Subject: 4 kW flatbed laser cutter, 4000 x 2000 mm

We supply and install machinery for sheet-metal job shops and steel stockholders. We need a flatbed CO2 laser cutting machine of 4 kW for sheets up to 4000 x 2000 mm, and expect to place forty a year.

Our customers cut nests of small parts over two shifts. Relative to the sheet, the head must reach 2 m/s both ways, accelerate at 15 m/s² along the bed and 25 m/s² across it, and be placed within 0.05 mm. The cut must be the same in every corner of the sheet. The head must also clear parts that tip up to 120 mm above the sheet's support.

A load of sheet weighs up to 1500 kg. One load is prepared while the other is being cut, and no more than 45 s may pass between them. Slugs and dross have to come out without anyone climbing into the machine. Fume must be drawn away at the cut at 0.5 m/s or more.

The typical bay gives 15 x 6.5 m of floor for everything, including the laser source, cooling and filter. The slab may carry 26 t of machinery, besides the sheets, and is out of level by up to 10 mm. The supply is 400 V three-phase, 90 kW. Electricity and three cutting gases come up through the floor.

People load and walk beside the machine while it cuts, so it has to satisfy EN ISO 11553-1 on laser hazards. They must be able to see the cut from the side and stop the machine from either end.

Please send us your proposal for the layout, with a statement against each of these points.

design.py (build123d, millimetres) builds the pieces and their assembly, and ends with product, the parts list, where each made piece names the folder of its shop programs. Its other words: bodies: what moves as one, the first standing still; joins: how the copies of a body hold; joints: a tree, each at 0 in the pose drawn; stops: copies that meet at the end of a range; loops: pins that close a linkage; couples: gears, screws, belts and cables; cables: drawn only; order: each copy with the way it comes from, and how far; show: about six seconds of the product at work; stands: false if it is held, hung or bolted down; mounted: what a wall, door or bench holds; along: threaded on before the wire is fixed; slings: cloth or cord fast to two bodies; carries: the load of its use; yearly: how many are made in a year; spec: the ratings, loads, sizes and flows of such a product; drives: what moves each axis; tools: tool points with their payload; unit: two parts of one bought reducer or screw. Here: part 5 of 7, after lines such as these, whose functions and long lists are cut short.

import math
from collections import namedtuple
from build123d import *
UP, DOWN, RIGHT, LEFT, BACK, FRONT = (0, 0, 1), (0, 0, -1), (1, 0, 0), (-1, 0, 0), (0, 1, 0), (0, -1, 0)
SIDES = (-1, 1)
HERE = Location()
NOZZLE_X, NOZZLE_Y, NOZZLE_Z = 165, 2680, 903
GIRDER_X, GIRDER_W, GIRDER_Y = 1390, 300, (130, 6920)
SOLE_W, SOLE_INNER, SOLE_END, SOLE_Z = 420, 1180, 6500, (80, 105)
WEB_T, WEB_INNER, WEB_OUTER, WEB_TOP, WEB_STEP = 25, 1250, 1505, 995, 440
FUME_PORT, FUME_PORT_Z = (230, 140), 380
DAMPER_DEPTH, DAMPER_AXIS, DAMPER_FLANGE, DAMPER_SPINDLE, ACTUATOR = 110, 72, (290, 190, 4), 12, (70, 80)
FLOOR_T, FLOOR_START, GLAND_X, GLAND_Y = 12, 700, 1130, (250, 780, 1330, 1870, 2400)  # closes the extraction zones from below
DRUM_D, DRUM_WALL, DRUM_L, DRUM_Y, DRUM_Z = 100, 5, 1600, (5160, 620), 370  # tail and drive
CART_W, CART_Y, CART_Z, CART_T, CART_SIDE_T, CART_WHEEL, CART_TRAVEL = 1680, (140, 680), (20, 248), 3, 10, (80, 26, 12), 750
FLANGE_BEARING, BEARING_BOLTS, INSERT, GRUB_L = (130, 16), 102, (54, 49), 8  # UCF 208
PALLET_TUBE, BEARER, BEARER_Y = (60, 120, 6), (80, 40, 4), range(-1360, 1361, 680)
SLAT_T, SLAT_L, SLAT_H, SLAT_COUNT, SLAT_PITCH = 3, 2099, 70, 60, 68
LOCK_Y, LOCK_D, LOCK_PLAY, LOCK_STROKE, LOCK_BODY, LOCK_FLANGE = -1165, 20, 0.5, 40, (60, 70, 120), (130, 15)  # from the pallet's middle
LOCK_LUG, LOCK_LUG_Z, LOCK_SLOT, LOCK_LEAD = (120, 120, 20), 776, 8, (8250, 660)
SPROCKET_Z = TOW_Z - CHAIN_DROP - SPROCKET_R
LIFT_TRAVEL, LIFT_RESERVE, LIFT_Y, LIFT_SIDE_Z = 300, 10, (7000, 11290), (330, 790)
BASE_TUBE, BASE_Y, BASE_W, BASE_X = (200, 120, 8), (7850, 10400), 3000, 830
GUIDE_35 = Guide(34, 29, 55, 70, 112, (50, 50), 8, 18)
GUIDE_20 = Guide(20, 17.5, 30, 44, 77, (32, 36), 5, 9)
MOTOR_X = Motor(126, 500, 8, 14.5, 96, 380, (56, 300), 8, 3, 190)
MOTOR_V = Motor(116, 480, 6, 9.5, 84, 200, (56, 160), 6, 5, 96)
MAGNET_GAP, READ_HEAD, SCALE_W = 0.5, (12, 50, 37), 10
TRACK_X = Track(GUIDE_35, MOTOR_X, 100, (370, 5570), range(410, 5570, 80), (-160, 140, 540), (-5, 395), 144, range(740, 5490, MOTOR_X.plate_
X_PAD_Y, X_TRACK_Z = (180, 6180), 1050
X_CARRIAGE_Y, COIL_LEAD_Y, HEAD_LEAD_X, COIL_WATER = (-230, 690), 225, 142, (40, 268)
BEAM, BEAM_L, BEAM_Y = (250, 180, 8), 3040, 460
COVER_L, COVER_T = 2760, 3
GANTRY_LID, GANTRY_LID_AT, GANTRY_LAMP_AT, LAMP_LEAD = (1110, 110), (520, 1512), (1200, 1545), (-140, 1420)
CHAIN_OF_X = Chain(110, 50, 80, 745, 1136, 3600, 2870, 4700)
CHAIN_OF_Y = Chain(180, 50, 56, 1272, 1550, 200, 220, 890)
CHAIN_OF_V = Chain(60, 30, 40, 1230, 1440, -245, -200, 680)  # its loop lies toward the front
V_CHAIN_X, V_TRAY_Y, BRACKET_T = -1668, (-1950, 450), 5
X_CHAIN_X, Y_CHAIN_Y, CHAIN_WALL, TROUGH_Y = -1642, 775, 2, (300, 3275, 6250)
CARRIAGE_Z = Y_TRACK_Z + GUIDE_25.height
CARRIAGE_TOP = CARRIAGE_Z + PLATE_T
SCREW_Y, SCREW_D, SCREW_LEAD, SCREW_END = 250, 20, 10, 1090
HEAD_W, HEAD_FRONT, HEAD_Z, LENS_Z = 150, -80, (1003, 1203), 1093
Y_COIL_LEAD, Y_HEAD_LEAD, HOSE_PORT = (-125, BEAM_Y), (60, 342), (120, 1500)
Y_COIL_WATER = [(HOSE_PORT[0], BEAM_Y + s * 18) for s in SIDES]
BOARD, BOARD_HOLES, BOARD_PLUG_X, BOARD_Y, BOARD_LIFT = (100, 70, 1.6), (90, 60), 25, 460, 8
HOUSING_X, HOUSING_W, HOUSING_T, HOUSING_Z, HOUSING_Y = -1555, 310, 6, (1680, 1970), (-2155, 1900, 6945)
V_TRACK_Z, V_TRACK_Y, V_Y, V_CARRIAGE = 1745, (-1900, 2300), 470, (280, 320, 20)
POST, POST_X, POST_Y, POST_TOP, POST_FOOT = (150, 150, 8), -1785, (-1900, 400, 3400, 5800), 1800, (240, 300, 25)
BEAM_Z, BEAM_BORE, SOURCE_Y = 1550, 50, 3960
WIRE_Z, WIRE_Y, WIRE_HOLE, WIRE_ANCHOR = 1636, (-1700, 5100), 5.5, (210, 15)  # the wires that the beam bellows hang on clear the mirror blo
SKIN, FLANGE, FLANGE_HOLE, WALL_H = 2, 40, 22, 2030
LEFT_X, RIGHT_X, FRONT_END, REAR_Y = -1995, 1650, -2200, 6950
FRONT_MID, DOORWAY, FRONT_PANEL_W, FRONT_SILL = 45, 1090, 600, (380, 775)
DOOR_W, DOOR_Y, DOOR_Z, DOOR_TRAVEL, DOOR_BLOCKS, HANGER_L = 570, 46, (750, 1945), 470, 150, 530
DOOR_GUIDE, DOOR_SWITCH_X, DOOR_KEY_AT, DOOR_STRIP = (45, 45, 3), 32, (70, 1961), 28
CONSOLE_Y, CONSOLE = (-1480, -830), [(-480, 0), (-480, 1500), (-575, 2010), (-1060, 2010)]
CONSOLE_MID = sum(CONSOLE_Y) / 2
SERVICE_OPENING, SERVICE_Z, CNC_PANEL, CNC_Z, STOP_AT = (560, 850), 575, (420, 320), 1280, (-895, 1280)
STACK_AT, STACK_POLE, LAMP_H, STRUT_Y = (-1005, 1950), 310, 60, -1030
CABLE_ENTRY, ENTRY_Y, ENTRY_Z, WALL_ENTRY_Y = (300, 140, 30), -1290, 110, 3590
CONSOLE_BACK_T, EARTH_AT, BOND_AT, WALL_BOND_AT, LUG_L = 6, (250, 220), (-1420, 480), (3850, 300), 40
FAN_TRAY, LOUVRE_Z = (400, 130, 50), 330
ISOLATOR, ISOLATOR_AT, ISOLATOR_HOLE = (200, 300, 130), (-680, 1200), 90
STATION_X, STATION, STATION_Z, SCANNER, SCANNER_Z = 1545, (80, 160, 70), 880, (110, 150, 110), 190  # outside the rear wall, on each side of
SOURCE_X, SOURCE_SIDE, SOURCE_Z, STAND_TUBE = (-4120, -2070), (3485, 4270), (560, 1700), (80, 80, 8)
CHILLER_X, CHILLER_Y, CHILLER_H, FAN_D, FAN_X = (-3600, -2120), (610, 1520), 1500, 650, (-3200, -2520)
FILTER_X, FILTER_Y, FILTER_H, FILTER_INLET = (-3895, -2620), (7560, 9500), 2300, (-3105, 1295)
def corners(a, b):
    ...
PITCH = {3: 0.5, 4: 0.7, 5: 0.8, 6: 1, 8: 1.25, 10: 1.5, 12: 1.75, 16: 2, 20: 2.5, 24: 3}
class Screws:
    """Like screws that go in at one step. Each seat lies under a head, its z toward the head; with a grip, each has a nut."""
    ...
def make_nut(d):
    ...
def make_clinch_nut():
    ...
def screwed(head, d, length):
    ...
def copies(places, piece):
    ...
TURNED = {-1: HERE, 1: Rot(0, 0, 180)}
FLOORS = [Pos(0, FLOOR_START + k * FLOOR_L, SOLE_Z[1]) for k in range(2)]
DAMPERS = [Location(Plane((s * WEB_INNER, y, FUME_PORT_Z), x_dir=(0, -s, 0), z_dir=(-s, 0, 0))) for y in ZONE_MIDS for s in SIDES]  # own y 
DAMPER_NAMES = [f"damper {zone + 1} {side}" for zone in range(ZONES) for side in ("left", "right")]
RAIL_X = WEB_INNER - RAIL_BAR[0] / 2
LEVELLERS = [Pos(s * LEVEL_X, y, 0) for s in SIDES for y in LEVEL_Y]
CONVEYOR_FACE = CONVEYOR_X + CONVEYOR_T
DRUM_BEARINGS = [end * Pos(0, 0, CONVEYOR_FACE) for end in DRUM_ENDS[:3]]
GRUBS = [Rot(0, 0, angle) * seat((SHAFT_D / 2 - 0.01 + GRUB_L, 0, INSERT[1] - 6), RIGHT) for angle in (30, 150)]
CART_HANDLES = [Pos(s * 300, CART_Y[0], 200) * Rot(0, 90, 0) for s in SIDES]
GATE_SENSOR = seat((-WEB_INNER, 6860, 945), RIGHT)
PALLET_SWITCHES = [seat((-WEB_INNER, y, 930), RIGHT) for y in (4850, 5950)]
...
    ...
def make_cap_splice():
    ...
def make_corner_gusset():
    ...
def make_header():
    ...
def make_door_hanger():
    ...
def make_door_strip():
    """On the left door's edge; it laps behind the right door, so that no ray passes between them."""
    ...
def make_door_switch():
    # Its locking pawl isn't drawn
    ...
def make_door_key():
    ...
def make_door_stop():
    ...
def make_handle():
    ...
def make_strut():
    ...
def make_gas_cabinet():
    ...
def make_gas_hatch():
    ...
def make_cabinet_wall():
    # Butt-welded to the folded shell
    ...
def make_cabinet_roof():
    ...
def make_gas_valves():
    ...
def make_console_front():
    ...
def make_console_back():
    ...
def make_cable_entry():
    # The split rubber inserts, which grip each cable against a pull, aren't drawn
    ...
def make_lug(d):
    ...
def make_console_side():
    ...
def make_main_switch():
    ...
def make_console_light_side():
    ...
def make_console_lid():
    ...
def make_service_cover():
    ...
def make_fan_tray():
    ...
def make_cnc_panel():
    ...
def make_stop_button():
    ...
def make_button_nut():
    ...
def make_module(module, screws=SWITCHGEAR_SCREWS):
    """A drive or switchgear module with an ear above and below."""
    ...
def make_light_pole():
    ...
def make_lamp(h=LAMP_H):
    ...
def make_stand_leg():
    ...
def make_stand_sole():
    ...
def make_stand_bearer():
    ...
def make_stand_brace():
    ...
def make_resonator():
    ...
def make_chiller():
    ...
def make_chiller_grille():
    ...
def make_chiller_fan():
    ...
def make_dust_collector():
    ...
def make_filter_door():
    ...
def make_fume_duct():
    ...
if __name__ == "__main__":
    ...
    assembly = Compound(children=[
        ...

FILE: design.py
        PORT_FLANGES[3] * make_inner_tube(),  # Inner tube-1
        MIRRORS[0] * PORTS[0] * make_beam_bellows(*MIRRORS[:2]),  # Source bellows-1
        MIRRORS[2] * PORTS[1] * make_beam_bellows(*MIRRORS[2:4]),  # Return bellows-1
        MIRRORS[3] * PORTS[1] * make_beam_bellows(*MIRRORS[3:]),  # Gantry bellows-1
        *copies(LEFT_PANELS[:3], make_left_panel()),  # Left panel
        LEFT_PANELS[3] * make_beam_panel(),  # Beam panel-1
        LEFT_PANELS[4] * make_duct_panel(),  # Duct panel-1
        *copies(HATCHES, make_wall_hatch()),  # Wall hatch
        *copies(RIGHT_PANELS, make_right_panel()),  # Right panel
        PARTITIONS[0] * make_console_partition(),  # Console partition-1
        PARTITIONS[1] * make_partition(),  # Partition-1
        END_PANEL * make_end_panel(),  # End panel-1
        *copies(REAR_PANELS, make_rear_panel()),  # Rear panel
        REAR_LEFT * make_rear_left_panel(),  # Rear left panel-1
        REAR_RIGHT * make_rear_right_panel(),  # Rear right panel-1
        REAR_LOW * make_rear_low_panel(),  # Rear low panel-1
        REAR_PANELS[1] * make_mullion(),  # Mullion-1
        *copies(STATIONS, make_stop_station()),  # Stop station
        *copies([p * Pos(0, STATION[1] / 4, STATION[2]) for p in STATIONS], make_station_button()),  # Station stop button
        *copies(SCANNERS, make_scanner()),  # Safety scanner
        *copies(FRONT_PANELS, make_front_panel()),  # Front panel
        SILL * make_sill_panel(),  # Sill panel-1
        *copies(DOORS, make_door()),  # Door
        *copies(REAR_PANES, make_rear_pane()),  # Rear pane
        *copies(PANE_FRAMES, make_pane_frame()),  # Pane frame
        *copies(SIDE_PANES, make_side_pane()),  # Side pane
        *copies(FRONT_PANES, make_front_pane()),  # Front pane
        HERE * make_left_front_rail(),  # Left front rail-1
        HERE * make_left_middle_rail(),  # Left middle rail-1
        HERE * make_left_rear_rail(),  # Left rear rail-1
        HERE * make_front_wall_cap(),  # Front wall cap-1
        HERE * make_middle_wall_cap(),  # Middle wall cap-1
        HERE * make_rear_wall_cap(),  # Rear wall cap-1
        *copies(SPLICES, make_cap_splice()),  # Cap splice
        HERE * make_corner_gusset(),  # Corner gusset-1
        HEADER_PLACE * make_header(),  # Header-1
        *copies(DOOR_TRACKS, make_rail(GUIDE_20, DOOR_RAIL, DOOR_RAIL_SCREWS, DOOR_TRACKS[0])),  # Door rail
        *copies([t * Pos(0, s * DOOR_BLOCKS, 0) for t in DOOR_TRACKS for s in SIDES], make_block(GUIDE_20)),  # Door block
        *copies(DOOR_STOPS, make_door_stop()),  # Door stop
        *copies(DOOR_SWITCHES, make_door_switch()),  # Door switch
        *copies(DOOR_KEYS, make_door_key()),  # Door key
        HERE * make_door_strip(),  # Door strip-1
        *copies(HANGERS, make_door_hanger()),  # Door hanger
        *copies(HANDLES + CART_HANDLES, make_handle()),  # Handle
        HERE * make_strut(),  # Strut-1
        HERE * make_gas_cabinet(),  # Gas cabinet-1
        HERE * make_cabinet_wall(),  # Cabinet wall-1
        HERE * make_cabinet_roof(),  # Cabinet roof-1
        GAS_HATCH_PLACE * make_gas_hatch(),  # Gas hatch-1
        GAS_VALVES * make_gas_valves(),  # Gas valves-1
        HERE * make_console_front(),  # Console front-1
        HERE * make_console_back(),  # Console back-1
        *copies(CABLE_ENTRIES, make_cable_entry()),  # Cable entry
        EARTH * make_lug(8),  # Earth lug-1
        BOND * make_lug(6),  # Console lug-1
        WALL_BOND * make_lug(6),  # Wall lug-1
        Pos(0, CONSOLE_Y[0] + 3, 0) * make_console_side(),  # Console side-1
        Pos(0, CONSOLE_Y[1], 0) * make_console_light_side(),  # Console light side-1
        LID_PLACE * make_console_lid(),  # Console lid-1
        ON_CONSOLE * Pos(0, SERVICE_Z, 0) * make_service_cover(),  # Service cover-1
        FAN_PLACE * make_fan_tray(),  # Fan tray-1
        *copies(CLINCH_NUTS, make_clinch_nut()),  # Clinch nut
        ON_CONSOLE * Pos(0, CNC_Z, 0) * make_cnc_panel(),  # CNC panel-1
        STOP_BUTTON * make_stop_button(),  # Stop button-1
        STOP_BUTTON * Pos(0, 0, -9) * make_button_nut(),  # Button nut-1
        *copies([m.place for m in AMPLIFIERS], make_module(AMPLIFIERS[0], AMPLIFIER_SCREWS)),  # Servo amplifier
        DRIVE_SUPPLY.place * make_module(DRIVE_SUPPLY, AMPLIFIER_SCREWS),  # Drive supply-1
        MAIN_SWITCH * make_main_switch(),  # Main switch-1
        FUSES.place * make_module(FUSES),  # Main fuses-1
        CONTACTOR.place * make_module(CONTACTOR),  # Main contactor-1
        BREAKER.place * make_module(BREAKER),  # Drive breaker-1
        PUMP_STARTER.place * make_module(PUMP_STARTER),  # Pump starter-1
        BELT_STARTER.place * make_module(BELT_STARTER),  # Belt starter-1
        CONTROL_SUPPLY.place * make_module(CONTROL_SUPPLY),  # Control supply-1
        PROTECTOR.place * make_module(PROTECTOR),  # Branch protector-1
        SAFETY_RELAY.place * make_module(SAFETY_RELAY),  # Safety relay-1
        IO_MODULE.place * make_module(IO_MODULE),  # IO module-1
        PALLET_AMPLIFIER.place * make_module(PALLET_AMPLIFIER),  # Pallet amplifier-1
        FOCUS_DRIVER.place * make_module(FOCUS_DRIVER),  # Focus driver-1
        STACK_LIGHT * make_light_pole(),  # Light pole-1
        LAMP_PLACES[0] * make_lamp(),  # Green lamp-1
        LAMP_PLACES[1] * make_lamp(),  # Amber lamp-1
        LAMP_PLACES[2] * make_lamp(),  # Red lamp-1
        LAMP_PLACES[3] * make_lamp(40),  # Light cap-1
        *copies([Pos(x, y, 0) for x in STAND_X for y in STAND_Y], make_stand_leg()),  # Stand leg
        *copies(STAND_SOLES, make_stand_sole()),  # Stand sole
        *copies(STAND_BEARERS, make_stand_bearer()),  # Stand bearer
        *copies([Pos(x, sum(STAND_Y) / 2, 200) for x in STAND_X], make_stand_brace()),  # Stand brace
        HERE * make_resonator(),  # Resonator-1
        HERE * make_chiller(),  # Chiller-1
        *copies([Pos(sum(CHILLER_X) / 2, y - s * 20, 1000) * TURNED[s] for y, s in zip(CHILLER_Y, SIDES)], make_chiller_grille()),  # Chiller grille
        *copies([Pos(x, sum(CHILLER_Y) / 2, CHILLER_H) for x in FAN_X], make_chiller_fan()),  # Chiller fan
        HERE * make_dust_collector(),  # Dust collector-1
        HERE * make_filter_door(),  # Filter door-1
        HERE * make_fume_duct(),  # Fume duct-1
        *screwed("Button", 5, 8),  # Button screw M5x8 with nylon patch
        *screwed("Button", 5, 10),  # Button screw M5x10 with nylon patch
        *screwed("Button", 5, 12),  # Button screw M5x12 with nylon patch
        *screwed("Button", 6, 12),  # Button screw M6x12 with nylon patch
        *screwed("Button", 6, 16),  # Button screw M6x16 with nylon patch
        *screwed("Button", 6, 20),  # Button screw M6x20 with nylon patch
        *screwed("Cap", 3, 16),  # Cap screw M3x16
        *screwed("Cap", 4, 20),  # Cap screw M4x20
        *screwed("Cap", 4, 25),  # Cap screw M4x25
        *screwed("Cap", 5, 8),  # Cap screw M5x8
        *screwed("Cap", 5, 12),  # Cap screw M5x12
        *screwed("Cap", 5, 16),  # Cap screw M5x16
        *screwed("Cap", 5, 20),  # Cap screw M5x20
        *screwed("Cap", 5, 30),  # Cap screw M5x30
        *screwed("Cap", 6, 16),  # Cap screw M6x16
        *screwed("Cap", 6, 20),  # Cap screw M6x20
        *screwed("Cap", 6, 25),  # Cap screw M6x25
        *screwed("Cap", 6, 30),  # Cap screw M6x30
        *screwed("Cap", 6, 70),  # Cap screw M6x70
        *screwed("Cap", 8, 16),  # Cap screw M8x16
        *screwed("Cap", 8, 25),  # Cap screw M8x25
        *screwed("Cap", 8, 30),  # Cap screw M8x30
        *screwed("Cap", 8, 35),  # Cap screw M8x35
        *screwed("Cap", 8, 130),  # Cap screw M8x130
        *screwed("Cap", 10, 30),  # Cap screw M10x30
        *screwed("Cap", 10, 40),  # Cap screw M10x40
        *screwed("Cap", 12, 30),  # Cap screw M12x30
        *screwed("Cap", 12, 40),  # Cap screw M12x40
        *screwed("Cap", 16, 40),  # Cap screw M16x40
        *screwed("Cap", 16, 50),  # Cap screw M16x50

        *copies(Screws.nut_seats, make_nut(6)),  # Nut M6
    ])

# ---------------------------------------------------------------- the product

STEEL, S355, C45, FREE_STEEL, SHEET_STEEL, STAINLESS = "mild steel S235", "structural steel S355", "steel C45", "free-cutting steel 11SMnPb30", "steel DC01", "stainless steel 304"
ALU, ALU_SHEET = "aluminium 6061-T6", "aluminium 5052-H32"
GLIDE_PE, GREY_PLASTIC = "UHMW-PE", "#8e9092 plastic"
WHITE, LIGHT_GREY, HOUSING_GREY, FRAME_GREY, DARK_GREY = "#e9ebee paint", "#cdd0d2 paint", "#c8c8c4 paint", "#a9aaa8 paint", "#3c3e40 paint"
ORANGE, SLATE, MOTOR_BLUE, YELLOW, BLACK_PAINT = "#f58a2e paint", "#5f6a6a paint", "#3d5670 paint", "#e2c020 plastic", "black paint"
ZINC, BLACKENED, ANODISED, BLACK_ANODISED, BLACK_PLASTIC, BLACK_FABRIC = "zinc steel", "blackened steel", "aluminium", "black anodised", "black plastic", "black fabric"

X_MOTOR = "water-cooled iron-core linear servo motor, 1800 N rated and 4200 N peak a coil"
Y_MOTOR = "water-cooled iron-core linear servo motor, 1200 N rated, 3000 N peak"
V_MOTOR = "water-cooled iron-core linear servo motor, 450 N rated, 1200 N peak"
Z_MOTOR = "AC servo motor 750 W, 2.4 N m, 3000 rpm, absolute encoder, brake 2.5 N m"
ENCODER, THRUST_PAIR, BALL_SCREW = "absolute optical linear encoder", "angular contact ball bearing 7202, pair", "ball screw 20 x 10 with flanged nut"
CUTTING_HEAD = "laser cutting head for 50.8 mm lenses, with focus servo motor, encoder and capacitive height sensor"
CONVEYOR_MOTOR, PALLET_MOTOR = "motor with bevel gearbox, 400 V 0.37 kW, 11 rpm, 290 N m", "AC servo motor 400 V 2.2 kW with brake and absolute encoder, on a bevel gearbox 32:1, 62 rpm, 290 N m"
FLANGE_UNIT, PALLET_CHAIN = "flange bearing UCF 208", "roller chain 16B-1 with drag link and two tension bolts"
LIFT_CYLINDER = "single-acting hydraulic cylinder 50 bore, 320 stroke, 160 bar, with position sensor and a 24 V load-holding poppet valve bolted to its port"
DAMPER = "shut-off damper 230 x 140 with fast actuator 24 V 13 W, 4 N m, and position potentiometer"
PALLET_LOCK = "locking bolt 20 mm, 40 stroke, spring-applied, drawn by a 24 V 15 W actuator with position sensor"
DOOR_LOCK = "coded two-channel safety switch with guard locking, 24 V 6 W, holds 2000 N, with escape release"
STOP_STATION = "control station with a two-channel emergency stop button and a release button"
PILOT_LAMP = "pilot lamp 22 mm, LED 24 V"
STOP = "emergency stop button 22 mm, two channels"
STACK, CHILLER, FILTER = "stack light 24 V, three colours", "water chiller 160 l/min, 400 V 28 kVA, two fans", "cartridge dust collector with fan, 400 V 9 kVA"


def guide(size):
    return f"profile rail guide size {size}"


def made(name, material, finish, **more):
    return name, {"folder": name.lower().replace(" ", "_"), "material": material, "finish": finish, **more}


def bought(name, what, material, finish, grams, threads=None, **more):
    return name, {"bought": what, "material": material, "finish": finish, "grams": grams, **({"threads": threads} if threads else {}), **more}


def male(d, start, end, pitch=None):
    return {"male": True, "d": d, "pitch": pitch or PITCH[d], "from": [0, 0, start], "to": [0, 0, end]}


def tapped_top(unit, on):
    return [{"male": False, "d": unit.screw, "pitch": PITCH[unit.screw], "from": [x, y, on.height], "to": [x, y, on.height - 1.5 * unit.screw - 1]} for x, y in corners(*unit.holes)]


def n(name, first=1, last=None, step=1):
    """The names of copies first to last."""
    return [f"{name}-{k}" for k in range(first, (last or first) + 1, step)]


def one(*names):
    return [f"{name}-1" for name in names]


def body(name, *groups):
    return [*sum(groups, []), *[c for screws in Screws.every if screws.body == name for c in screws.names + screws.nuts]]


def join(kind, these, those):
    """Each of these to its share of those."""
    many = max(len(these), len(those))
    return [[these[k * len(these) // many], those[k * len(those) // many], kind] for k in range(many)]


def weld(these, those):
    return join("weld", these, those)


def put(names, way=UP, travel=2500, **more):
    return [{"put": names, "from": list(way), "travel": travel, **more}]


def fit(*patterns, travel=None):
    return [step for screws in patterns for step in screws.steps(travel)]


def group(name, *steps, way=UP, travel=2500, **more):
    return [{"group": name, "steps": sum(steps, [])}, *put(["@" + name], way, travel, **more)]


def via(names, *moves):
    return [{"put": names, "path": [list(move) for move in moves]}]


def from_middle(names, places, back, aside, away):
    """Copies on both sides of the bed, which come in nearer its middle and go out to their side."""
    return [step for s in SIDES for step in via([name for name, p in zip(names, places) if s * p.position.X > 0], back, (-s * aside, 0, 0), away)]


def laid(names):
    return [{"put": names, "in_place": "threaded"}]


def way_of(place):
    return [round(v, 4) + 0.0 for v in Plane(place).z_dir]


def pallet(k):
    return [*n("Pallet side", 2 * k + 1, 2 * k + 2), *n("Pallet end", 2 * k + 1, 2 * k + 2), *bearers(k), *n("Comb", 5 * k + 1, 5 * k + 5),
            *[c for name in ROLLER_PARTS for c in n(name, 8 * k + 1, 8 * k + 8)], *n("Tow spacer", k + 1), *n("Tow plate", k + 1), *n("Lock lug", k + 1), *slats(k), *n("Slat retainer", 2 * k + 1, 2 * k + 2)]


def bearers(k):
    return n("Bearer", k * len(BEARER_Y) + 1, (k + 1) * len(BEARER_Y))


def slats(k):
    return n("Slat", k * SLAT_COUNT + 1, (k + 1) * SLAT_COUNT)


def pallet_joins(k):
    sides, ends, combs = n("Pallet side", 2 * k + 1, 2 * k + 2), n("Pallet end", 2 * k + 1, 2 * k + 2), n("Comb", 5 * k + 1, 5 * k + 5)
    return [*[j for side in sides for j in weld([side], ends + bearers(k))], *[j for tube in ends + bearers(k) for j in weld([tube], combs)],
            *weld(sides, n("Roller boss", 8 * k + 1, 8 * k + 8)), *weld(sides[1:], n("Lock lug", k + 1)), *weld(n("Tow spacer", k + 1), [ends[0], f"Tow plate-{k + 1}"])]


def pallet_steps(k):
    return [*put(n("Pallet end", 2 * k + 1, 2 * k + 2) + bearers(k)), *put(n("Pallet side", 2 * k + 1, 2 * k + 2)), *put(n("Comb", 5 * k + 1, 5 * k + 5)),
            *put(n("Tow spacer", k + 1), DOWN), *put(n("Tow plate", k + 1), DOWN), *put(n("Lock lug", k + 1), RIGHT, 100),
            *[step for name in ROLLER_PARTS for first, way in ((1, LEFT), (5, RIGHT)) for step in put(n(name, 8 * k + first, 8 * k + first + 3), way, 100)],
            *put(slats(k), UP, 200), *put(n("Slat retainer", 2 * k + 1, 2 * k + 2), UP, 200), *fit(RETAINER_SCREWS[k])]


def girder_steps(k, side):
    return [*put(n("Sole plate", k + 1)), *put(one(f"{side} inner web")), *put(n("End rib", 2 * k + 1, 2 * k + 2) + n("Duct rib", 4 * k + 1, 4 * k + 4)),
            *put(one(f"{side} outer web")), *put(n("Top plate", k + 1)), *put(n("Track pad", k + 1) + n("X cover end", 2 * k + 1, 2 * k + 2))]


def girder_joins(k, side):
    webs, ribs = one(f"{side} inner web", f"{side} outer web"), n("End rib", 2 * k + 1, 2 * k + 2) + n("Duct rib", 4 * k + 1, 4 * k + 4)
    return [*weld(n("Sole plate", k + 1), webs + ribs + n("Floor plate", 1, 2)), *weld(n("Top plate", k + 1), webs + n("Track pad", k + 1) + n("X cover end", 2 * k + 1, 2 * k + 2)),
            *weld(webs[:1], ribs + n("Cross tube", 1, 9) + n("Zone wall", 1, 9) + one("Cross duct", "Conduit", "Bulkhead") + n("Bed rail", k + 1) + n("Pallet stop", k + 1))]


def drum(k, axles):
    return [*n("Drum tube", k + 1), *n("Drum disc", 2 * k + 1, 2 * k + 2), *axles, *n("Belt sprocket", 2 * k + 1, 2 * k + 2)]


def drum_steps(k, axles):
    return group(f"drum {k + 1}", put(n("Drum tube", k + 1)), put(n("Drum disc", 2 * k + 1), LEFT), put(n("Drum disc", 2 * k + 2), RIGHT), put(axles[:1], LEFT), put(axles[1:], RIGHT),
                 put(n("Belt sprocket", 2 * k + 1), LEFT, 300), put(n("Belt sprocket", 2 * k + 2), RIGHT, 300))[:1]


def bearing_steps(k):
    """A flange unit comes with its set screws, and is lowered beside the end of its shaft."""
    place, name = DRUM_BEARINGS[k], f"bearing {k + 1}"
    screws = [put(n("Set screw", 2 * k + i + 1), way_of(place * grub), 20) for i, grub in enumerate(GRUBS)]
    return [group(name, put(n("Bearing housing", k + 1) + n("Bearing insert", k + 1)), *screws)[0], *via(["@" + name], Plane(place).z_dir * 60, (0, 200 * (1 if k < 2 else -1), 0), (0, 0, 1500))]


def axis_steps(axis, rails, blocks, way):
    """Rails with their blocks."""
    return [step for k in range(rails) for step in put(n(f"{axis} rail", k + 1) + n(f"{axis} block", k * blocks + 1, (k + 1) * blocks), way, 300)]


def magnet_steps(axis, track, screws, bases, slide_, reach, shift, riders, *patterns):
    """The coils are already fast under their slide, over a bare stretch. Plates are laid clear of it; then it is run onto those, and the rest are laid."""
    places, way = plates_on(track, bases), way_of(slide_)
    covered = [reach[0] - track.motor.plate_l / 2 < (slide_.inverse() * p).position.Y < reach[1] + track.motor.plate_l / 2 for p in places]
    aside = dict.fromkeys([*riders, *[name for pattern in patterns for name in pattern.names]], [round(v, 1) + 0.0 for v in Plane(slide_).y_dir * shift])
    steps, each = [], len(screws.names) // len(places)
    for under, more in ((False, {}), (True, {"aside": aside})):
        for k in (k for k in range(len(places)) if covered[k] == under):
            steps += put(n(f"{axis} magnet plate", k + 1), way, 300, **more) + put(screws.names[k * each:(k + 1) * each], way, 300, **more)
    return steps


def rail_steps(axis, track, screws, slides, shift):
    places = blocks_on(track, slides)
    return screws.under_blocks(n(f"{axis} block", 1, len(places)), places, track.guide, shift)


def optics(k):
    return [*(n("Mirror pillar", 3 * k - 2, 3 * k) if k else n("Long pillar", 1, 3)), *n("Mirror block", k + 1), *n("Mirror", k + 1)]


def mirror_steps(k):
    return [*put(optics(k)[:3], way_of(MIRRORS[k]), 200),
            *group(f"mirror {k + 1}", put(n("Mirror block", k + 1)), put(n("Mirror", k + 1), way_of(MIRRORS[k] * DIAGONAL), 100), fit(MIRROR_SCREWS[k]), way=way_of(MIRRORS[k]), travel=300),
            *fit(PILLAR_SCREWS[k])]


def door(k):
    return [*n("Door", k + 1), *n("Door hanger", k + 1), *n("Handle", k + 1), *n("Front pane", k + 3), *n("Door block", 2 * k + 1, 2 * k + 2), *n("Door key", k + 1), *one("Door strip")[k:]]


def door_steps(k):
    leaf, hanger = DOOR_NAMES[k] + " leaf", DOOR_NAMES[k] + " hanger"
    return [group(hanger, put(n("Door hanger", k + 1)), put(n("Door key", k + 1), FRONT, 100), fit(DOOR_KEY_SCREWS[k]))[0], *via(["@" + hanger], (32 * SIDES[k], 0, 0), (0, 300, 0)), *fit(HANGER_SCREWS[k]),
            group(leaf, put(n("Door", k + 1)), [] if k else put(one("Door strip"), BACK, 100), put(n("Front pane", k + 3), BACK, 100), put(n("Handle", k + 1), FRONT, 100), fit(HANDLE_SCREWS[k]))[0],
            {**via(["@" + leaf], (-32 * SIDES[k], 0, 0), (0, -400, 0))[0], **({"aside": dict.fromkeys(body(DOOR_NAMES[0], door(0)), [-100, 0, 0])} if k else {})}, *DOOR_SCREWS[k].steps(14)]


def jack_steps(first, last):
    return [*put(n("Lock nut M20", len(LEVELLERS) + first, len(LEVELLERS) + last), UP, 50), *put(n("Levelling bolt", len(LEVELLERS) + first, len(LEVELLERS) + last), UP, 150), *put(n("Jack pad", first, last), DOWN, 50)]


def shelf_steps(axis, shelf, bolts, screws, *moves):
    """A shelf takes its strips on the bench."""
    name = f"{axis} shelf"
    return [group(name, put(one(f"{axis} chain shelf")), put(n(f"{axis} glide strip", 1, shelf.strips), UP, 100), fit(bolts))[0], *via(["@" + name], *moves), *fit(screws)]


def station_steps(k, panel):
    screws = [name for pattern in (STATION_SCREWS, SCANNER_SCREWS) for name in pattern.names[4 * k:4 * k + 4]]
    return group(panel.lower(), put(one(panel)), put(n("Stop station", k + 1) + n("Station stop button", k + 1), BACK, 100), put(n("Safety scanner", k + 1), BACK, 100), put(screws, FRONT, 30))


def damper_moves(zone, angle):
    return dict.fromkeys(DAMPER_NAMES[2 * zone:2 * zone + 2], angle)


def slide(name, on, moves, at, axis, travel, **more):
    return {"name": name, "type": "slide", "on": on, "moves": moves, "at": list(at), "axis": list(axis), "range": list(travel), **more}


def hinge(name, on, moves, at, axis):
    return {"name": name, "type": "hinge", "on": on, "moves": moves, "at": list(at), "axis": list(axis)}


def drive(joint, by, rated, peak, speed, brake=False):
    return {"joint": joint, "by": [name if name[-1].isdigit() else f"{name}-1" for name in by], "rated": rated, "peak": peak, "speed": speed, "brake": brake}


def cut_to(x, y, seconds, **more):
    """A move of the head; V follows by half the sum, which keeps the beam's length."""
    return {"move": {"X": x, "Y": y, "V": (x + y) / 2, **more}, "seconds": seconds}


TAIL_AXLES, DRIVE_AXLES = n("Drum axle", 1, 2), ["Drum axle-3", "Drive axle-1"]
GRUB_THREADS = [{"male": False, "d": 6, "pitch": PITCH[6], "from": list((grub * Pos(0, 0, -1)).position), "to": list((grub * Pos(0, 0, -GRUB_L)).position)} for grub in GRUBS]
ROLLER_PARTS = ("Roller boss", "Roller shim", "Track roller")
WAY_COVERS = [*n("Front X bellows", 1, 2), *n("Rear X bellows", 1, 2)]
OUTER_HOUSINGS, INNER_HOUSINGS = one("Front outer housing", "Rear housing"), ["Front inner housing-1", "Rear housing-2"]
CONSOLE_SIDES = one("Console side", "Console light side")
LAMPS = one("Light pole", "Green lamp", "Amber lamp", "Red lamp", "Light cap")
CHILLER_PARTS = ["Chiller-1", *n("Chiller grille", 1, 2), *n("Chiller fan", 1, 2)]
MODULES = one("Main fuses", "Main contactor", "Drive breaker", "Pump starter", "Belt starter", "Control supply", "Branch protector", "Safety relay", "IO module", "Pallet amplifier", "Focus driver")
X_DATUM, Y_DATUM, V_DATUM = (n("Datum pin", first + 1, first + len(pins)) for first, pins in ((0, X_PINS), (len(X_PINS), Y_PINS), (len(X_PINS + Y_PINS), V_PINS)))
X_RIDERS = [*n("X block", 1, 12), *n("X coil", 1, 4), *n("X carriage", 1, 2), *n("X striker", 1, 4), *n("Read head", 1, 2)]
Y_RIDERS = [*n("Y block", 1, 4), *n("Y striker", 1, 2), *n("Read head", 3), *one("Y coil", "Y carriage")]
V_RIDERS = [*n("V block", 1, 4), *n("Read head", 4), *one("V coil", "V carriage", "V guard", "V chain arm")]
LID_NUTS, GAS_NUTS, HATCH_NUTS = n("Clinch nut", 15, 18), n("Clinch nut", 19, 22), n("Clinch nut", 23, 42)
LEFT_WALL = n("Left panel", 1, 3) + one("Beam panel", "Duct panel")


# Cables and hoses. A lane is a cable's place across and up in a chain
FLOOR_LANE_Z, SIDE_LANE_X, HOOD_LANE_Z, PLUG_Z = 55, -1930, 1545, CARRIAGE_TOP + BOARD_LIFT + 6
LAMP_RISE_X = -1560  # the gantry lamp's lead rises clear of the V chain's shelf
GAS_HOSE, WATER_HOSE, ENCODER_LEAD, POWER_LEAD, EARTH_LEAD = "#d8d8d8 plastic", "#2a5caa rubber", "#2f8a4a plastic", "#c8641e plastic", "#9acd32 plastic"


def cable(d, finish, *runs):
    """Each run is a body and the corners on it. A corner is rounded at four diameters, or at its own fourth figure."""
    spots = [(on, Vector(*p[:3]), p[3] if len(p) > 3 else 4 * d) for on, *points in runs for p in points]
    legs = [b[1] - a[1] for a, b in zip(spots, spots[1:])]
    through = [(spots[0][0], spots[0][1], legs[0])]
    for (on, p, r), a, b in zip(spots[1:], legs, legs[1:]):
        back = min(r * math.tan(math.radians(a.get_angle(b)) / 2), 0.49 * a.length, 0.49 * b.length)
        through += [(on, p - a.normalized() * back, a), (on, p + b.normalized() * back, b)] if back > 1 else [(on, p, a)]
    through.append((spots[-1][0], spots[-1][1], legs[-1]))
    return {"d": d, "finish": finish, "through": [[on, [round(v, 1) for v in p], [round(v, 4) for v in way.normalized()]] for on, p, way in through]}


def terminal(module, across=0):
    return tuple((module.place * Pos(across, 30 - module.h / 2, module.depth + 14)).position)


def from_console(module, k, x, z, across=0):
    """From a module's terminals down the console, through its back as the k-th cable, and round to run along the machine at x, z."""
    start, y, low = terminal(module, across), ENTRY_Y - 120 + 20 * (k % 13), ENTRY_Z - 30 + 30 * (k // 13)
    return [start, (-640 - 20 * (k % 5), *start[1:]), (-640 - 20 * (k % 5), y, low), (x, y, low), (x, y + 300, z)]


def chain_way(chain, up):
    """Heights of a lane's lower and upper run in a chain, the far end of its loop, and the loop's radius."""
    low, high = chain.floor + chain.height / 2 + up, chain.deck + chain.height / 2 - up
    return low, high, chain.loop + (high - low) / 2, (high - low) / 2


def to_gantry(start, lane):
    """Up into the trough and through the X chain."""
    x, (low, high, far, r) = X_CHAIN_X + lane[0], chain_way(CHAIN_OF_X, lane[1])
    return ["frame", *start, (x, -150, low), (x, 2500, low)], ["gantry", (x, far, low, r), (x, far, high, r)]


def to_carriage(start, lane):
    """On along the tray and through the Y chain, to under the hood."""
    x, y, (low, high, far, r) = X_CHAIN_X + lane[0], NOZZLE_Y + Y_CHAIN_Y + 1.5 * lane[0], chain_way(CHAIN_OF_Y, lane[1])
    on_frame, on_gantry = to_gantry(start, lane)
    deck, turn = on_gantry[-1][2], CHAIN_OF_X.moving - 120
    return on_frame, [*on_gantry, (x, turn, deck), (x, turn, low), (x, y, low), (-450, y, low)], ["carriage", (far, y, high - 2 * r, r), (far, y, high, r)]


def in_lane(module, k, lane, across=0):
    x = X_CHAIN_X + lane[0]
    return [*from_console(module, k, x, FLOOR_LANE_Z + lane[1], across), (x, -700, FLOOR_LANE_Z + lane[1])]


def x_lead(d, finish, k, lane, s, hole, end):
    """To a coil or read head under the left or right X carriage; those on the right pass inside the gantry beam."""
    on_frame, on_gantry = to_gantry(in_lane(AMPLIFIERS[s > 0], k, lane, 15 - 30 * (d < 10)), lane)
    x, y, z, deck = X_CHAIN_X + lane[0], NOZZLE_Y + COIL_LEAD_Y, 1235 + 2 * lane[1], on_gantry[-1][2]
    inside = NOZZLE_Y + BEAM_Y + lane[0]
    way = [(x, y, z)] if s < 0 else [(x, inside, z), (1575, inside, z), (1575, y, z)]
    return cable(d, finish, on_frame, [*on_gantry, (x, y - 170, deck), (x, y - 170, z + 40), *way, (s * GIRDER_X + hole, y, z), *end])


def x_coil_lead(k, lane, s):
    return x_lead(16, POWER_LEAD, k, lane, s, 0, [(s * GIRDER_X, NOZZLE_Y + COIL_LEAD_Y, X_TRACK_Z + GUIDE_35.height)])


def x_head_lead(k, lane, s):
    x, z = s * (GIRDER_X - HEAD_LEAD_X), X_TRACK_Z + 28
    return x_lead(6, ENCODER_LEAD, k, lane, s, -s * HEAD_LEAD_X, [(x, NOZZLE_Y + COIL_LEAD_Y, z), (x, READ_HEADS[0].position.Y + READ_HEAD[1] / 2, z)])


def hood_lead(d, finish, start, lane, under_hood, on_slide=()):
    """under_hood and on_slide are measured from the nozzle in x and y, and from the floor in z."""
    on_frame, on_gantry, on_carriage = to_carriage(start, lane)
    y, z = on_carriage[-1][1:3]
    way = [(NOZZLE_X - 40 + lane[0] / 2, y, z), (NOZZLE_X - 40 + lane[0] / 2, NOZZLE_Y + 580, z), *[(NOZZLE_X + a, NOZZLE_Y + b, c) for a, b, c in under_hood]]
    return cable(d, finish, on_frame, on_gantry, on_carriage + way, *([["Z slide", *[(NOZZLE_X + a, NOZZLE_Y + b, c) for a, b, c in on_slide]]] if on_slide else []))


def head_lead(d, finish, start, lane, k):
    """Through the back plate and down to the head's side, with a loop for its stroke."""
    x, y, z = HOSE_PORT[0], 45 - 30 * k, HOSE_PORT[1] - 30 + 20 * k
    return hood_lead(d, finish, start, lane, [(x, 400, z), (x, y, z), (x + 35, y, 1400)], [(x + 35, y, 1130), (HEAD_W / 2, y, 1130)])


def from_chiller(k, lane):
    x, y = CHILLER_X[1] - 120 - 40 * k, WALL_ENTRY_Y - 100 + 30 * k
    return [(x, CHILLER_Y[1], 300), (x, CHILLER_Y[1] + 150, 300), (x, CHILLER_Y[1] + 400, 10), (-2130 - 15 * k, y - 500, 10), (-2130 - 15 * k, y + 40, 60), (LEFT_X - 50, y + 40, ENTRY_Z), (SIDE_LANE_X + 20 * k, y + 40, ENTRY_Z),
            (SIDE_LANE_X + 20 * k, -1000, ENTRY_Z), (X_CHAIN_X + lane[0], -1000, FLOOR_LANE_Z), (X_CHAIN_X + lane[0], -700, FLOOR_LANE_Z)]


def floor_lead(d, module, k, x, *way, finish="black rubber", across=0):
    return cable(d, finish, ["frame", *from_console(module, k, x, 36, across), *way])


def outside_lead(d, module, lane, *way, start=(), across=0):
    """Along the left wall and out through its cable entry; start stands in for the module's terminals."""
    x, y = SIDE_LANE_X + 14 * lane, WALL_ENTRY_Y + 28 * lane
    return cable(d, "black rubber", ["frame", *start, *from_console(module, 21 + lane, x, 70, across)[len(start):], (x, y, ENTRY_Z), (LEFT_X - 100 - 35 * lane, y, ENTRY_Z), *way])

def web_lead(k, unit, size):
    """Round the end of the left girder and along its inner web."""
    x, end, (_, y, z) = -WEB_INNER + 5, GIRDER_Y[1] + 14, unit.position
    high = WEB_TOP - 6 if y < GATE_SENSOR.position.Y else z
    way = [(x, y + size / 2 + 60, high), (x, y + size / 2 + 60, z)] if high != z else []
    lane = -1480 + 6 * (k % 3)
    return floor_lead(5, IO_MODULE, k, lane, (lane, end, 36), (lane, end, high), (x, end, high), *way, (x, y + size / 2, z), across=8 * (k - 18))


def damper_leads(k, s):
    """A trunk under the floor plates, with a branch up through a gland in each zone."""
    x, glands = s * GLAND_X, [floor.position.Y + y for floor in FLOORS for y in GLAND_Y]
    ends = [(p * Pos(FUME_PORT[0] / 2 + ACTUATOR[0] / 2, -ACTUATOR[1] / 2, DAMPER_AXIS)).position for p in DAMPERS[s > 0::2]]
    drops = [[(x, y, 36), (x, y, 280), (end.X, end.Y, 280), tuple(end)] for y, end in zip(glands, ends)]
    return [floor_lead(8, IO_MODULE, k, -1210 + 6 * s, (-1210 + 6 * s, GAS_Y + 60 + 10 * s, 36), (x, GAS_Y + 60 + 10 * s, 36), *drops[-1], across=20 + 5 * s),
            *[cable(5, "black rubber", ["frame", *drop]) for drop in drops[:-1]]]


def station_leads(k, s):
    """To a stop station, with a branch to the scanner under it."""
    lane, y, x, inside = -1290 + 6 * s, SOLE_END + 100 + 10 * s, s * STATION_X, REAR_Y - 50
    return [floor_lead(9, SAFETY_RELAY, k, lane, (lane, y, 36), (x, y, 36), (x, inside, 36), (x, inside, STATION_Z), (x, REAR_Y + SKIN, STATION_Z), across=5 * s),
            cable(7, "black rubber", ["frame", (x, inside, SCANNER_Z), (x, REAR_Y + SKIN, SCANNER_Z)])]


def lock_leads():
    """The bed's lock hangs on the dampers' trunk; the lift's lead rises from the floor in a loop, and runs on outside the lift to the upper deck."""
    bed, upper, lower = ((p * Pos(0, LOCK_BODY[1] / 2, -70)).position for p in LOCKS)
    gland, (y, z), out = FLOOR_START + GLAND_Y[1], LOCK_LEAD, WEB_INNER + WEB_T + 25
    return [cable(5, "black rubber", ["frame", (GLAND_X, gland, 150), (GLAND_X, gland, 280), (GLAND_X, bed.Y + 90, 280), (RAIL_X, bed.Y + 90, bed.Z), tuple(bed)]),
            cable(7, "black rubber", ["frame", *from_console(IO_MODULE, 31, -1310, 36, 35), (-1310, SOLE_END + 140, 36), (1100, SOLE_END + 140, 9), (1100, y + 550, 9), (1100, y + 550, 120)],
                  ["lift", (RAIL_X, y - 100, lower.Z), tuple(lower)]),
            cable(5, "black rubber", ["lift", (RAIL_X, y - 150, lower.Z), (RAIL_X, y, LIFT_SIDE_Z[0] - 25), (out, y, LIFT_SIDE_Z[0] - 25), (out, y, z), (RAIL_X, y, z), tuple(upper)])]


def v_lead(d, finish, start, lane, *end):
    """Up behind the second post, onto the tray and through the V chain."""
    x, (low, high, far, r), (riser, y) = V_CHAIN_X + lane, chain_way(CHAIN_OF_V, 0), (POST_X - lane, 620 + lane)
    return cable(d, finish, ["frame", *start, (x, 0, 140), (x, y, 140), (riser, y, 140), (riser, y, low), (x, y, low), (x, -CHAIN_OF_V.fixed, low)],
                 ["V slide", (x, -far, low, r), (x, -far, high, r), (x, V_RISE_Y, high), *end])


def to_v_coil(lane, x):
    """From the V chain over the support wire, and in above the V carriage."""
    return [(V_CHAIN_X + lane, V_RISE_Y, OVER_WIRE_Z), (HOUSING_X + x, V_RISE_Y, OVER_WIRE_Z), (HOUSING_X + x, V_RISE_Y, V_LEAD_Z), (HOUSING_X + x, V_Y - MOTOR_V.coil_l / 2, V_LEAD_Z)]


def from_side_lane(k, lane):
    """From a tee in the k-th water hose."""
    return [(SIDE_LANE_X + 20 * k, -600 - 20 * k, ENTRY_Z), (V_CHAIN_X + lane, -600 - 20 * k, 140)]


def mirror_port(k, s):
    """One of a mirror's two water ports, and a point straight out from it."""
    return [tuple((MIRRORS[k] * DIAGONAL * Pos(s * 19, 11, z)).position) for z in (36, 70)]


def mirror_hose(k, s, way):
    """way gives the corners that follow the point (x, y, z) before the port."""
    port = mirror_port(k, s)
    return cable(6, WATER_HOSE, [MIRROR_BODIES[k], *port, *way(*port[1])])


def water_branches(k, s):
    """Supply or return: from tees in the k-th hose to the X and Y coils and to three mirrors."""
    main_x, main_z, hood_z, aside = X_CHAIN_X + WATER_LANES[k][0], chain_way(CHAIN_OF_Y, WATER_LANES[k][1])[0], HOSE_PORT[1] + 10 + 20 * k, 15 * k
    y, top, inside = NOZZLE_Y + COIL_WATER[1], X_TRACK_Z + GUIDE_35.height, NOZZLE_Y + BEAM_Y + 30 + aside
    left, right, hood_x, hood_y = s * COIL_WATER[0] - GIRDER_X, s * COIL_WATER[0] + GIRDER_X, NOZZLE_X + HOSE_PORT[0], NOZZLE_Y + Y_COIL_WATER[k][1]
    return [cable(8, WATER_HOSE, ["gantry", (main_x, y + 40 * s, main_z), (left - 60, y, main_z + aside), (left, y, main_z + aside), (left, y, top)]),
            cable(8, WATER_HOSE, ["gantry", (main_x, inside, main_z), (1575 + aside, inside, main_z), (1575 + aside, y, main_z - aside), (right, y, main_z - aside), (right, y, top)]),
            *[coil_link(8, WATER_HOSE, x) for x in (left, right)],
            cable(8, WATER_HOSE, ["carriage", (hood_x, NOZZLE_Y + 360, hood_z), (hood_x, hood_y, hood_z - 20), (hood_x, hood_y, CARRIAGE_Z)]),
            mirror_hose(0, s, lambda x, _, z: [(x, 4100 + aside, z), (-1740 - aside, 4100 + aside, z), (-1740 - aside, 4100 + aside, 200), (SIDE_LANE_X + 20 * k, 3900, 200), (SIDE_LANE_X + 20 * k, 3400, ENTRY_Z)]),
            mirror_hose(3, s, lambda x, _, z: [(x, NOZZLE_Y + 150 + aside, z), (x, NOZZLE_Y + 150 + aside, main_z), (main_x, NOZZLE_Y + 150 + aside, main_z)]),
            mirror_hose(4, s, lambda _, y, z: [(hood_x, y, z), (hood_x, NOZZLE_Y + 70, hood_z)])]


def coil_link(d, finish, x):
    return cable(d, finish, ["gantry", *[(x, NOZZLE_Y + y - k * MOTOR_X.coil_l / 2, X_TRACK_Z + 35) for y, k in zip(TRACK_X.coils, SIDES)]])


def site_lead(d, finish, start, x, y):
    """To a duct in the building's floor."""
    return cable(d, finish, ["frame", start, (x, y, start[2]), (x, y, 0)])


def lift_line(d, cylinder, k, aside):
    """A hose or sensor lead, along the floor and out under a cross tube of the base."""
    port, x = (cylinder * Pos(60, 0, 50 + aside)).position, math.copysign(40 + 40 * (k % 2) + aside, cylinder.position.X)
    start, y = POWER_PACK.position.Y - 210, BASE_Y[k % 2] + aside
    out = 0.86 * port.X - math.copysign(aside, x)
    return cable(d, "black rubber", ["frame", (x, start, 25), (x, start - 60, 8), (x, y, 8), (out, y, 8), (out, (y + port.Y) / 2, 8), (out, port.Y, port.Z), tuple(port)])


def console_lead(d, module, across, *way):
    return cable(d, "black rubber", ["frame", terminal(module, across), *way])


def console_link(d, module, across, other, there, x):
    start, end = terminal(module, across), terminal(other, there)
    return console_lead(d, module, across, (x, *start[1:]), (x, *end[1:]), end)


V_RISE_Y, V_LEAD_Z, OVER_WIRE_Z, SWITCH_Z = V_ARM.position.Y - 50, V_TRACK_Z - 26, WIRE_Z + 24, DOOR_SWITCHES[0].position.Z
GAS_Y, GAS_END = CART_Y[1] + 90, GAS_VALVES.position  # leads cross the floor behind the scrap cart
ACROSS_FRONT = [(GAS_END.X + 250, GAS_Y, 12), (GAS_END.X + 250, GAS_END.Y, 12), (GAS_END.X + 250, GAS_END.Y, GAS_END.Z - 40), (GAS_END.X + 150, GAS_END.Y, GAS_END.Z - 40)]
GAS_LANE, WATER_LANES, CNC_BACK_X = (38, 11), ((26, -10), (41, -10)), CONSOLE[0][0] - 110
CABLES = [
    x_coil_lead(0, (-42, -10), -1), x_coil_lead(1, (-24, -10), 1), x_head_lead(2, (-44, 11), -1), x_head_lead(3, (-34, 11), 1),
    *[coil_link(10, POWER_LEAD, s * GIRDER_X) for s in SIDES],
    hood_lead(14, POWER_LEAD, in_lane(AMPLIFIERS[2], 4, (-6, -10), 15), (-6, -10), [(*Y_COIL_LEAD, HOOD_LANE_Z), (*Y_COIL_LEAD, CARRIAGE_Z)]),
    hood_lead(6, ENCODER_LEAD, in_lane(AMPLIFIERS[2], 5, (-22, 11), -15), (-22, 11), [(*Y_HEAD_LEAD, HOOD_LANE_Z), (*Y_HEAD_LEAD, CARRIAGE_Z - 24), (READ_HEAD[1] / 2, Y_HEAD_LEAD[1], CARRIAGE_Z - 24)]),
    hood_lead(11, POWER_LEAD, in_lane(AMPLIFIERS[3], 6, (10, -10), 15), (10, -10), [(7, 450, 1636), (7, SCREW_Y + 58, 1636)]),
    hood_lead(6, ENCODER_LEAD, in_lane(AMPLIFIERS[3], 7, (-10, 11), -15), (-10, 11), [(-8, 450, 1636), (-8, SCREW_Y + 58, 1636)]),
    hood_lead(8, "black rubber", in_lane(IO_MODULE, 8, (4, 11), -50), (4, 11), [(-BOARD_PLUG_X, BOARD_Y + 100, PLUG_Z), (-BOARD_PLUG_X, BOARD_Y + BOARD[1] / 2, PLUG_Z)]),
    cable(7, "black rubber", ["carriage", *[(NOZZLE_X + x, NOZZLE_Y + y, z) for x, y, z in ((BOARD_PLUG_X, BOARD_Y - BOARD[1] / 2, PLUG_Z), (BOARD_PLUG_X, 370, PLUG_Z), (HOSE_PORT[0] - 9, 310, 1470),
                                                                                           (HOSE_PORT[0] - 9, 62, 1470), (HOSE_PORT[0] + 20, 62, 1400))]],
          ["Z slide", (NOZZLE_X + HOSE_PORT[0] + 20, NOZZLE_Y + 62, 1100), (NOZZLE_X + HEAD_W / 2, NOZZLE_Y + 62, 1100)]),
    head_lead(8, POWER_LEAD, in_lane(FOCUS_DRIVER, 9, (20, 11)), (20, 11), 0),
    head_lead(10, GAS_HOSE, [*[(x + 15, y - 20, z) for x, y, z in ACROSS_FRONT[:0:-1]], (GAS_END.X + 265, GAS_Y, 26), (-1300, GAS_Y, 26), (-1300, -950, 26), (X_CHAIN_X + GAS_LANE[0], -950, 70),
                             (X_CHAIN_X + GAS_LANE[0], -700, 70)], GAS_LANE, 1),
    *[head_lead(12, WATER_HOSE, from_chiller(k, lane), lane, k + 2) for k, lane in enumerate(WATER_LANES)],
    *[hose for k, s in enumerate(SIDES) for hose in water_branches(k, s)],
    v_lead(10, POWER_LEAD, from_console(AMPLIFIERS[4], 10, V_CHAIN_X - 18, 140, 15), -18, *to_v_coil(-18, 0)),
    v_lead(6, ENCODER_LEAD, from_console(AMPLIFIERS[4], 11, V_CHAIN_X - 5, 140, -15), -5, (V_CHAIN_X - 5, V_RISE_Y, V_LEAD_Z), (V_CHAIN_X - 5, V_Y - READ_HEAD[1] / 2, V_LEAD_Z)),
    # On the V slide the water passes both mirrors and then the coil
    v_lead(6, WATER_HOSE, from_side_lane(0, 6), 6, (V_CHAIN_X + 6, V_RISE_Y, 1520), (-1615, V_RISE_Y, 1520), (-1615, 345, 1539), (-1693, 345, 1539), *mirror_port(1, 1)[::-1]),
    cable(6, WATER_HOSE, ["V slide", *mirror_port(1, -1), (-1630, 370, 1539), (-1480, 370, 1539), *mirror_port(2, 1)[::-1]]),
    mirror_hose(2, -1, lambda x, _, z: [(x, V_RISE_Y, z), (x, V_RISE_Y, OVER_WIRE_Z), *to_v_coil(0, 25)[1:]]),
    v_lead(6, WATER_HOSE, from_side_lane(1, 17), 17, *to_v_coil(17, -25)),
    # Steel wires, strained to 2 kN along the housing and 400 N across the gantry, carry the beam bellows
    *[cable(4, "steel", ["frame", *[(x, y, WIRE_Z) for y in WIRE_Y]]) for x in (OUT_X, RETURN_X)],
    cable(4, "steel", ["gantry", *[(s * COVER_L / 2, NOZZLE_Y, WIRE_Z) for s in SIDES]]),
    *[site_lead(12, GAS_HOSE, (GAS_END.X + 110, GAS_END.Y + y, GAS_END.Z + 30), GAS_END.X + 200, GAS_END.Y + y) for y in (-70, 0, 70)],
    site_lead(30, "black rubber", (SOURCE_X[0], SOURCE_Y, SOURCE_Z[0] + 100), SOURCE_X[0] - 130, SOURCE_Y),
    *[site_lead(8, GAS_HOSE, (SOURCE_X[0], SOURCE_Y - y, SOURCE_Z[0] + 100), SOURCE_X[0] - 50, SOURCE_Y - y) for y in (100, 150)],
    site_lead(22, "black rubber", (CHILLER_X[0], 1300, 300), CHILLER_X[0] - 100, 1300), site_lead(16, "black rubber", (FILTER_X[0], 8500, 300), FILTER_X[0] - 80, 8500),
    floor_lead(14, PALLET_AMPLIFIER, 12, -1360, (-1360, 6690, 36), (-1360, 6690, SPROCKET_Z + 130), finish=POWER_LEAD, across=-15),
    floor_lead(6, PALLET_AMPLIFIER, 20, -1400, (-1400, 6690, 36), (-1400, 6690, SPROCKET_Z + 130), finish=ENCODER_LEAD, across=15),
    floor_lead(10, BELT_STARTER, 13, -1335, (-1335, GAS_Y - 40, 36), (GLAND_X, GAS_Y - 40, 36), (GLAND_X, DRUM_Y[1] - 180, 36), (GLAND_X, DRUM_Y[1] - 180, DRUM_Z + 85), (CONVEYOR_FACE + 150, DRUM_Y[1] - 180, DRUM_Z + 85)),
    *[floor_lead(d, module, k, x, (x, 6750 + aside, 36), (-1120 - aside, 6750 + aside, 9), (-1120 - aside, POWER_PACK.position.Y + aside, 9), (-500, POWER_PACK.position.Y + aside, 80),
                 (-350, POWER_PACK.position.Y + aside, 80), across=across) for d, module, k, x, aside, across in ((16, PUMP_STARTER, 14, -1430, 0, 0), (10, IO_MODULE, 32, -1450, 20, 45))],
    web_lead(15, PALLET_SWITCHES[0], 38), web_lead(16, PALLET_SWITCHES[1], 38), web_lead(17, GATE_SENSOR, 76),
    floor_lead(8, IO_MODULE, 18, -1250, (-1250, GAS_Y, 12), *ACROSS_FRONT),
    *station_leads(27, -1), *station_leads(28, 1), *damper_leads(29, -1), *damper_leads(30, 1), *lock_leads(),
    cable(5, "black rubber", ["gantry", (X_CHAIN_X + 4, NOZZLE_Y + 150, chain_way(CHAIN_OF_Y, 11)[0]), *[(x, NOZZLE_Y + LAMP_LEAD[0], z) for x, z in (
        (X_CHAIN_X + 4, chain_way(CHAIN_OF_Y, 11)[0]), (LAMP_RISE_X, chain_way(CHAIN_OF_Y, 11)[0]), (LAMP_RISE_X, LAMP_LEAD[1]), (-1300, LAMP_LEAD[1]), (-1300, 1585), (GANTRY_LAMP_AT[0] - 80, 1585))],
        *[tuple((GANTRY_LAMP * Pos(x, 0, z)).position) for x, z in ((-60, -60), (0, -60), (0, -25))]]),
    cable(8, "black rubber", ["frame", *from_console(SAFETY_RELAY, 19, -1760, 200), (-1760, 65, 200), (-1760, 65, SWITCH_Z), (FRONT_MID - DOOR_SWITCH_X, 65, SWITCH_Z), tuple(DOOR_SWITCHES[0].position)]),
    cable(6, "black rubber", ["frame", *[tuple((p * Pos(0, 0, z)).position) for p, depths in zip(DOOR_SWITCHES, ((0, -45), (-45, 0))) for z in depths]]),
    outside_lead(30, FUSES, 0, (LEFT_X - 100, WALL_ENTRY_Y - 500, 40), (-2600, WALL_ENTRY_Y - 500, 60), (SOURCE_X[0], WALL_ENTRY_Y - 500, 15),
                 start=[(ISOLATOR_AT[0] + 20, y, ISOLATOR_AT[1]) for y in (CONSOLE_Y[0], ENTRY_Y + 40)]),
    console_lead(30, FUSES, 0, (ISOLATOR_AT[0] - 20, *terminal(FUSES)[1:]), *[(ISOLATOR_AT[0] - 20, y, z) for y, z in ((-1280, 700), (-1280, ISOLATOR_AT[1]), (CONSOLE_Y[0], ISOLATOR_AT[1]))]),
    # To the resonator: the shutter's safety lead, and the CNC's own lead for beam, power and pulse
    outside_lead(10, SAFETY_RELAY, 1, (-2400, WALL_ENTRY_Y + 200, ENTRY_Z), (-2400, WALL_ENTRY_Y + 200, SOURCE_Z[0])),
    outside_lead(12, IO_MODULE, 2, (-2450, WALL_ENTRY_Y + 260, ENTRY_Z), (-2450, WALL_ENTRY_Y + 260, SOURCE_Z[0]), start=[(x, -1250, CNC_Z - 40) for x in (CNC_BACK_X, -700)]),
    outside_lead(8, IO_MODULE, 3, (-2165, 3900, 5), (-2100, 4400, 5), (-2100, 7100, 5), (-2750, 7100, 5), (-2750, 7400, 200), (-2750, FILTER_Y[0], 200), across=-40),
    outside_lead(8, IO_MODULE, 4, (-2235, 3580, 5), (-2180, 3300, 5), (-2180, 1800, 5), (-2180, 1700, 400), (-2180, CHILLER_Y[1], 400), across=-32),
    *[cable(42, WATER_HOSE, ["frame", (x, CHILLER_Y[1], 300), (x, CHILLER_Y[1] + 250, 300), (x, CHILLER_Y[1] + 700, 21), (x, 3850, 21), (x, 3850, SOURCE_Z[0])]) for x in (-2900, -2750)],
    *[lift_line(d, cylinder, k, aside) for d, aside in ((14, 0), (5, 15)) for k, cylinder in enumerate(CYLINDERS)],
    *[console_link(11, FUSES, x, CONTACTOR, x, level) for x, level in ((-20, -800), (20, -820), (1, -780))],
    *[console_link(8, CONTACTOR, x, BREAKER, x, level) for x, level in ((-10, -830), (0, -810), (10, -790))],
    console_link(22, BREAKER, 0, DRIVE_SUPPLY, 0, -690),
    *[console_link(d, CONTACTOR, 15, starter, -6, level) for d, starter, level in ((12, PUMP_STARTER, -770), (8, BELT_STARTER, -750))],
    console_link(8, FUSES, 35, CONTROL_SUPPLY, -15, -730), console_link(8, CONTROL_SUPPLY, 0, PROTECTOR, 0, -850),
    *[cable(d, finish, ["frame", *[tuple((m.place * Pos(x, y, z)).position) for m, x, z in ((a, 15, 260), (a, 15, out), (b, -15, out), (b, -15, 260))]])
      for d, finish, y, out in ((10, "red plastic", 140, 310), (6, "black rubber", 100, 295)) for a, b in zip([DRIVE_SUPPLY, *AMPLIFIERS], AMPLIFIERS)],
    console_link(10, AMPLIFIERS[3], 0, PALLET_AMPLIFIER, 0, -700), console_link(6, PALLET_AMPLIFIER, 8, FOCUS_DRIVER, -6, -800),
    floor_lead(9, FUSES, 26, -1550, (-1550, 60, 36), (-1550, 60, 135), *[tuple((EARTH * Pos(0, y, 5)).position) for y in (135 - EARTH_AT[1], -LUG_L)], finish=EARTH_LEAD, across=-30),
    floor_lead(9, FUSES, 33, -1645, (-1645, WALL_BOND_AT[0], 36), (LEFT_X + SKIN + 5, WALL_BOND_AT[0], 36), tuple((WALL_BOND * Pos(0, -LUG_L, 5)).position), finish=EARTH_LEAD, across=-35),
    cable(9, EARTH_LEAD, ["frame", terminal(FUSES, -40), (-840, *terminal(FUSES, -40)[1:]), (-840, BOND_AT[0] - 30, 225), (CONSOLE_BACK_X + 25, BOND_AT[0] - 30, 225), (CONSOLE_BACK_X + 5, BOND_AT[0] - 22, 400),
                          tuple((BOND * Pos(0, -LUG_L, 5)).position)]),
    *[console_link(6, SAFETY_RELAY, across, module, there, level) for across, module, there, level in ((0, CONTACTOR, 20, -720), (4, AMPLIFIERS[4], 0, -750), (-4, IO_MODULE, 52, -680), (-8, PROTECTOR, 5, -860))],
    *[console_link(6, PROTECTOR, across, module, there, level) for across, module, there, level in ((-4, IO_MODULE, 8, -670), (2, FOCUS_DRIVER, 6, -660))],
    *[console_link(6, IO_MODULE, across, starter, 6, level) for across, starter, level in ((28, PUMP_STARTER, -650), (40, BELT_STARTER, -630))],
    console_lead(6, AMPLIFIERS[4], 8, (-730, -930, 610), (-730, -1050, CNC_Z - 40), (CNC_BACK_X, -1050, CNC_Z - 40)),
    console_lead(6, IO_MODULE, -56, (-760, *terminal(IO_MODULE, -56)[1:]), (-700, -1200, CNC_Z + 40), (CNC_BACK_X, -1200, CNC_Z + 40)),
    console_lead(5, PROTECTOR, -8, (-600, *terminal(PROTECTOR, -8)[1:]), (-600, CONSOLE_MID + 65, 245), tuple((FAN_PLACE * Pos(65, 0, -FAN_TRAY[2])).position)),
    console_lead(8, PROTECTOR, 8, (-690, *terminal(PROTECTOR, 8)[1:]), (-690, -1125, CNC_Z), (CNC_BACK_X, -1125, CNC_Z)),
    console_lead(6, SAFETY_RELAY, 8, (-690, *terminal(SAFETY_RELAY, 8)[1:]), (-690, STOP_AT[0], 700), (-690, *STOP_AT), (CONSOLE[0][0] - 45, *STOP_AT)),
    console_lead(6, IO_MODULE, 56, (-780, *terminal(IO_MODULE, 56)[1:]), (-780, -900, 1700), (STACK_AT[0], -900, STACK_AT[1]), (STACK_AT[0], CONSOLE_Y[1], STACK_AT[1])),
]

product = {
    "name": "Flatbed CO2 laser cutting machine, 4 kW, 4000 x 2000",
    "yearly": 40,
    "pieces": dict([
        made("Sole plate", STEEL, FRAME_GREY),
        made("Left inner web", STEEL, FRAME_GREY),
        made("Right inner web", STEEL, FRAME_GREY),
        made("Left outer web", STEEL, FRAME_GREY),
        made("Right outer web", STEEL, FRAME_GREY),
        made("End rib", STEEL, FRAME_GREY),
        made("Duct rib", STEEL, FRAME_GREY),
        made("Top plate", STEEL, FRAME_GREY),
        made("Track pad", STEEL, FRAME_GREY),
        made("Floor plate", STEEL, FRAME_GREY),
        made("Cross tube", STEEL, FRAME_GREY),
        made("Zone wall", STEEL, BLACK_PAINT),
        bought("Damper", DAMPER, "galvanised steel DX51D", ZINC, 3700),
        bought("Damper blade", DAMPER, "galvanised steel DX51D", ZINC, 700),
        made("Cross duct", STEEL, LIGHT_GREY),
        made("Conduit", STEEL, LIGHT_GREY),
        made("Bulkhead", STEEL, FRAME_GREY),
        made("Door guide", STEEL, FRAME_GREY),
        made("Scrap trough", STEEL, LIGHT_GREY),
        made("Bed rail", S355, DARK_GREY),
        made("X cover end", STEEL, FRAME_GREY),
        made("Conveyor side", STEEL, DARK_GREY),
        made("Belt strip", S355, DARK_GREY),
        made("Chain strip", S355, DARK_GREY),
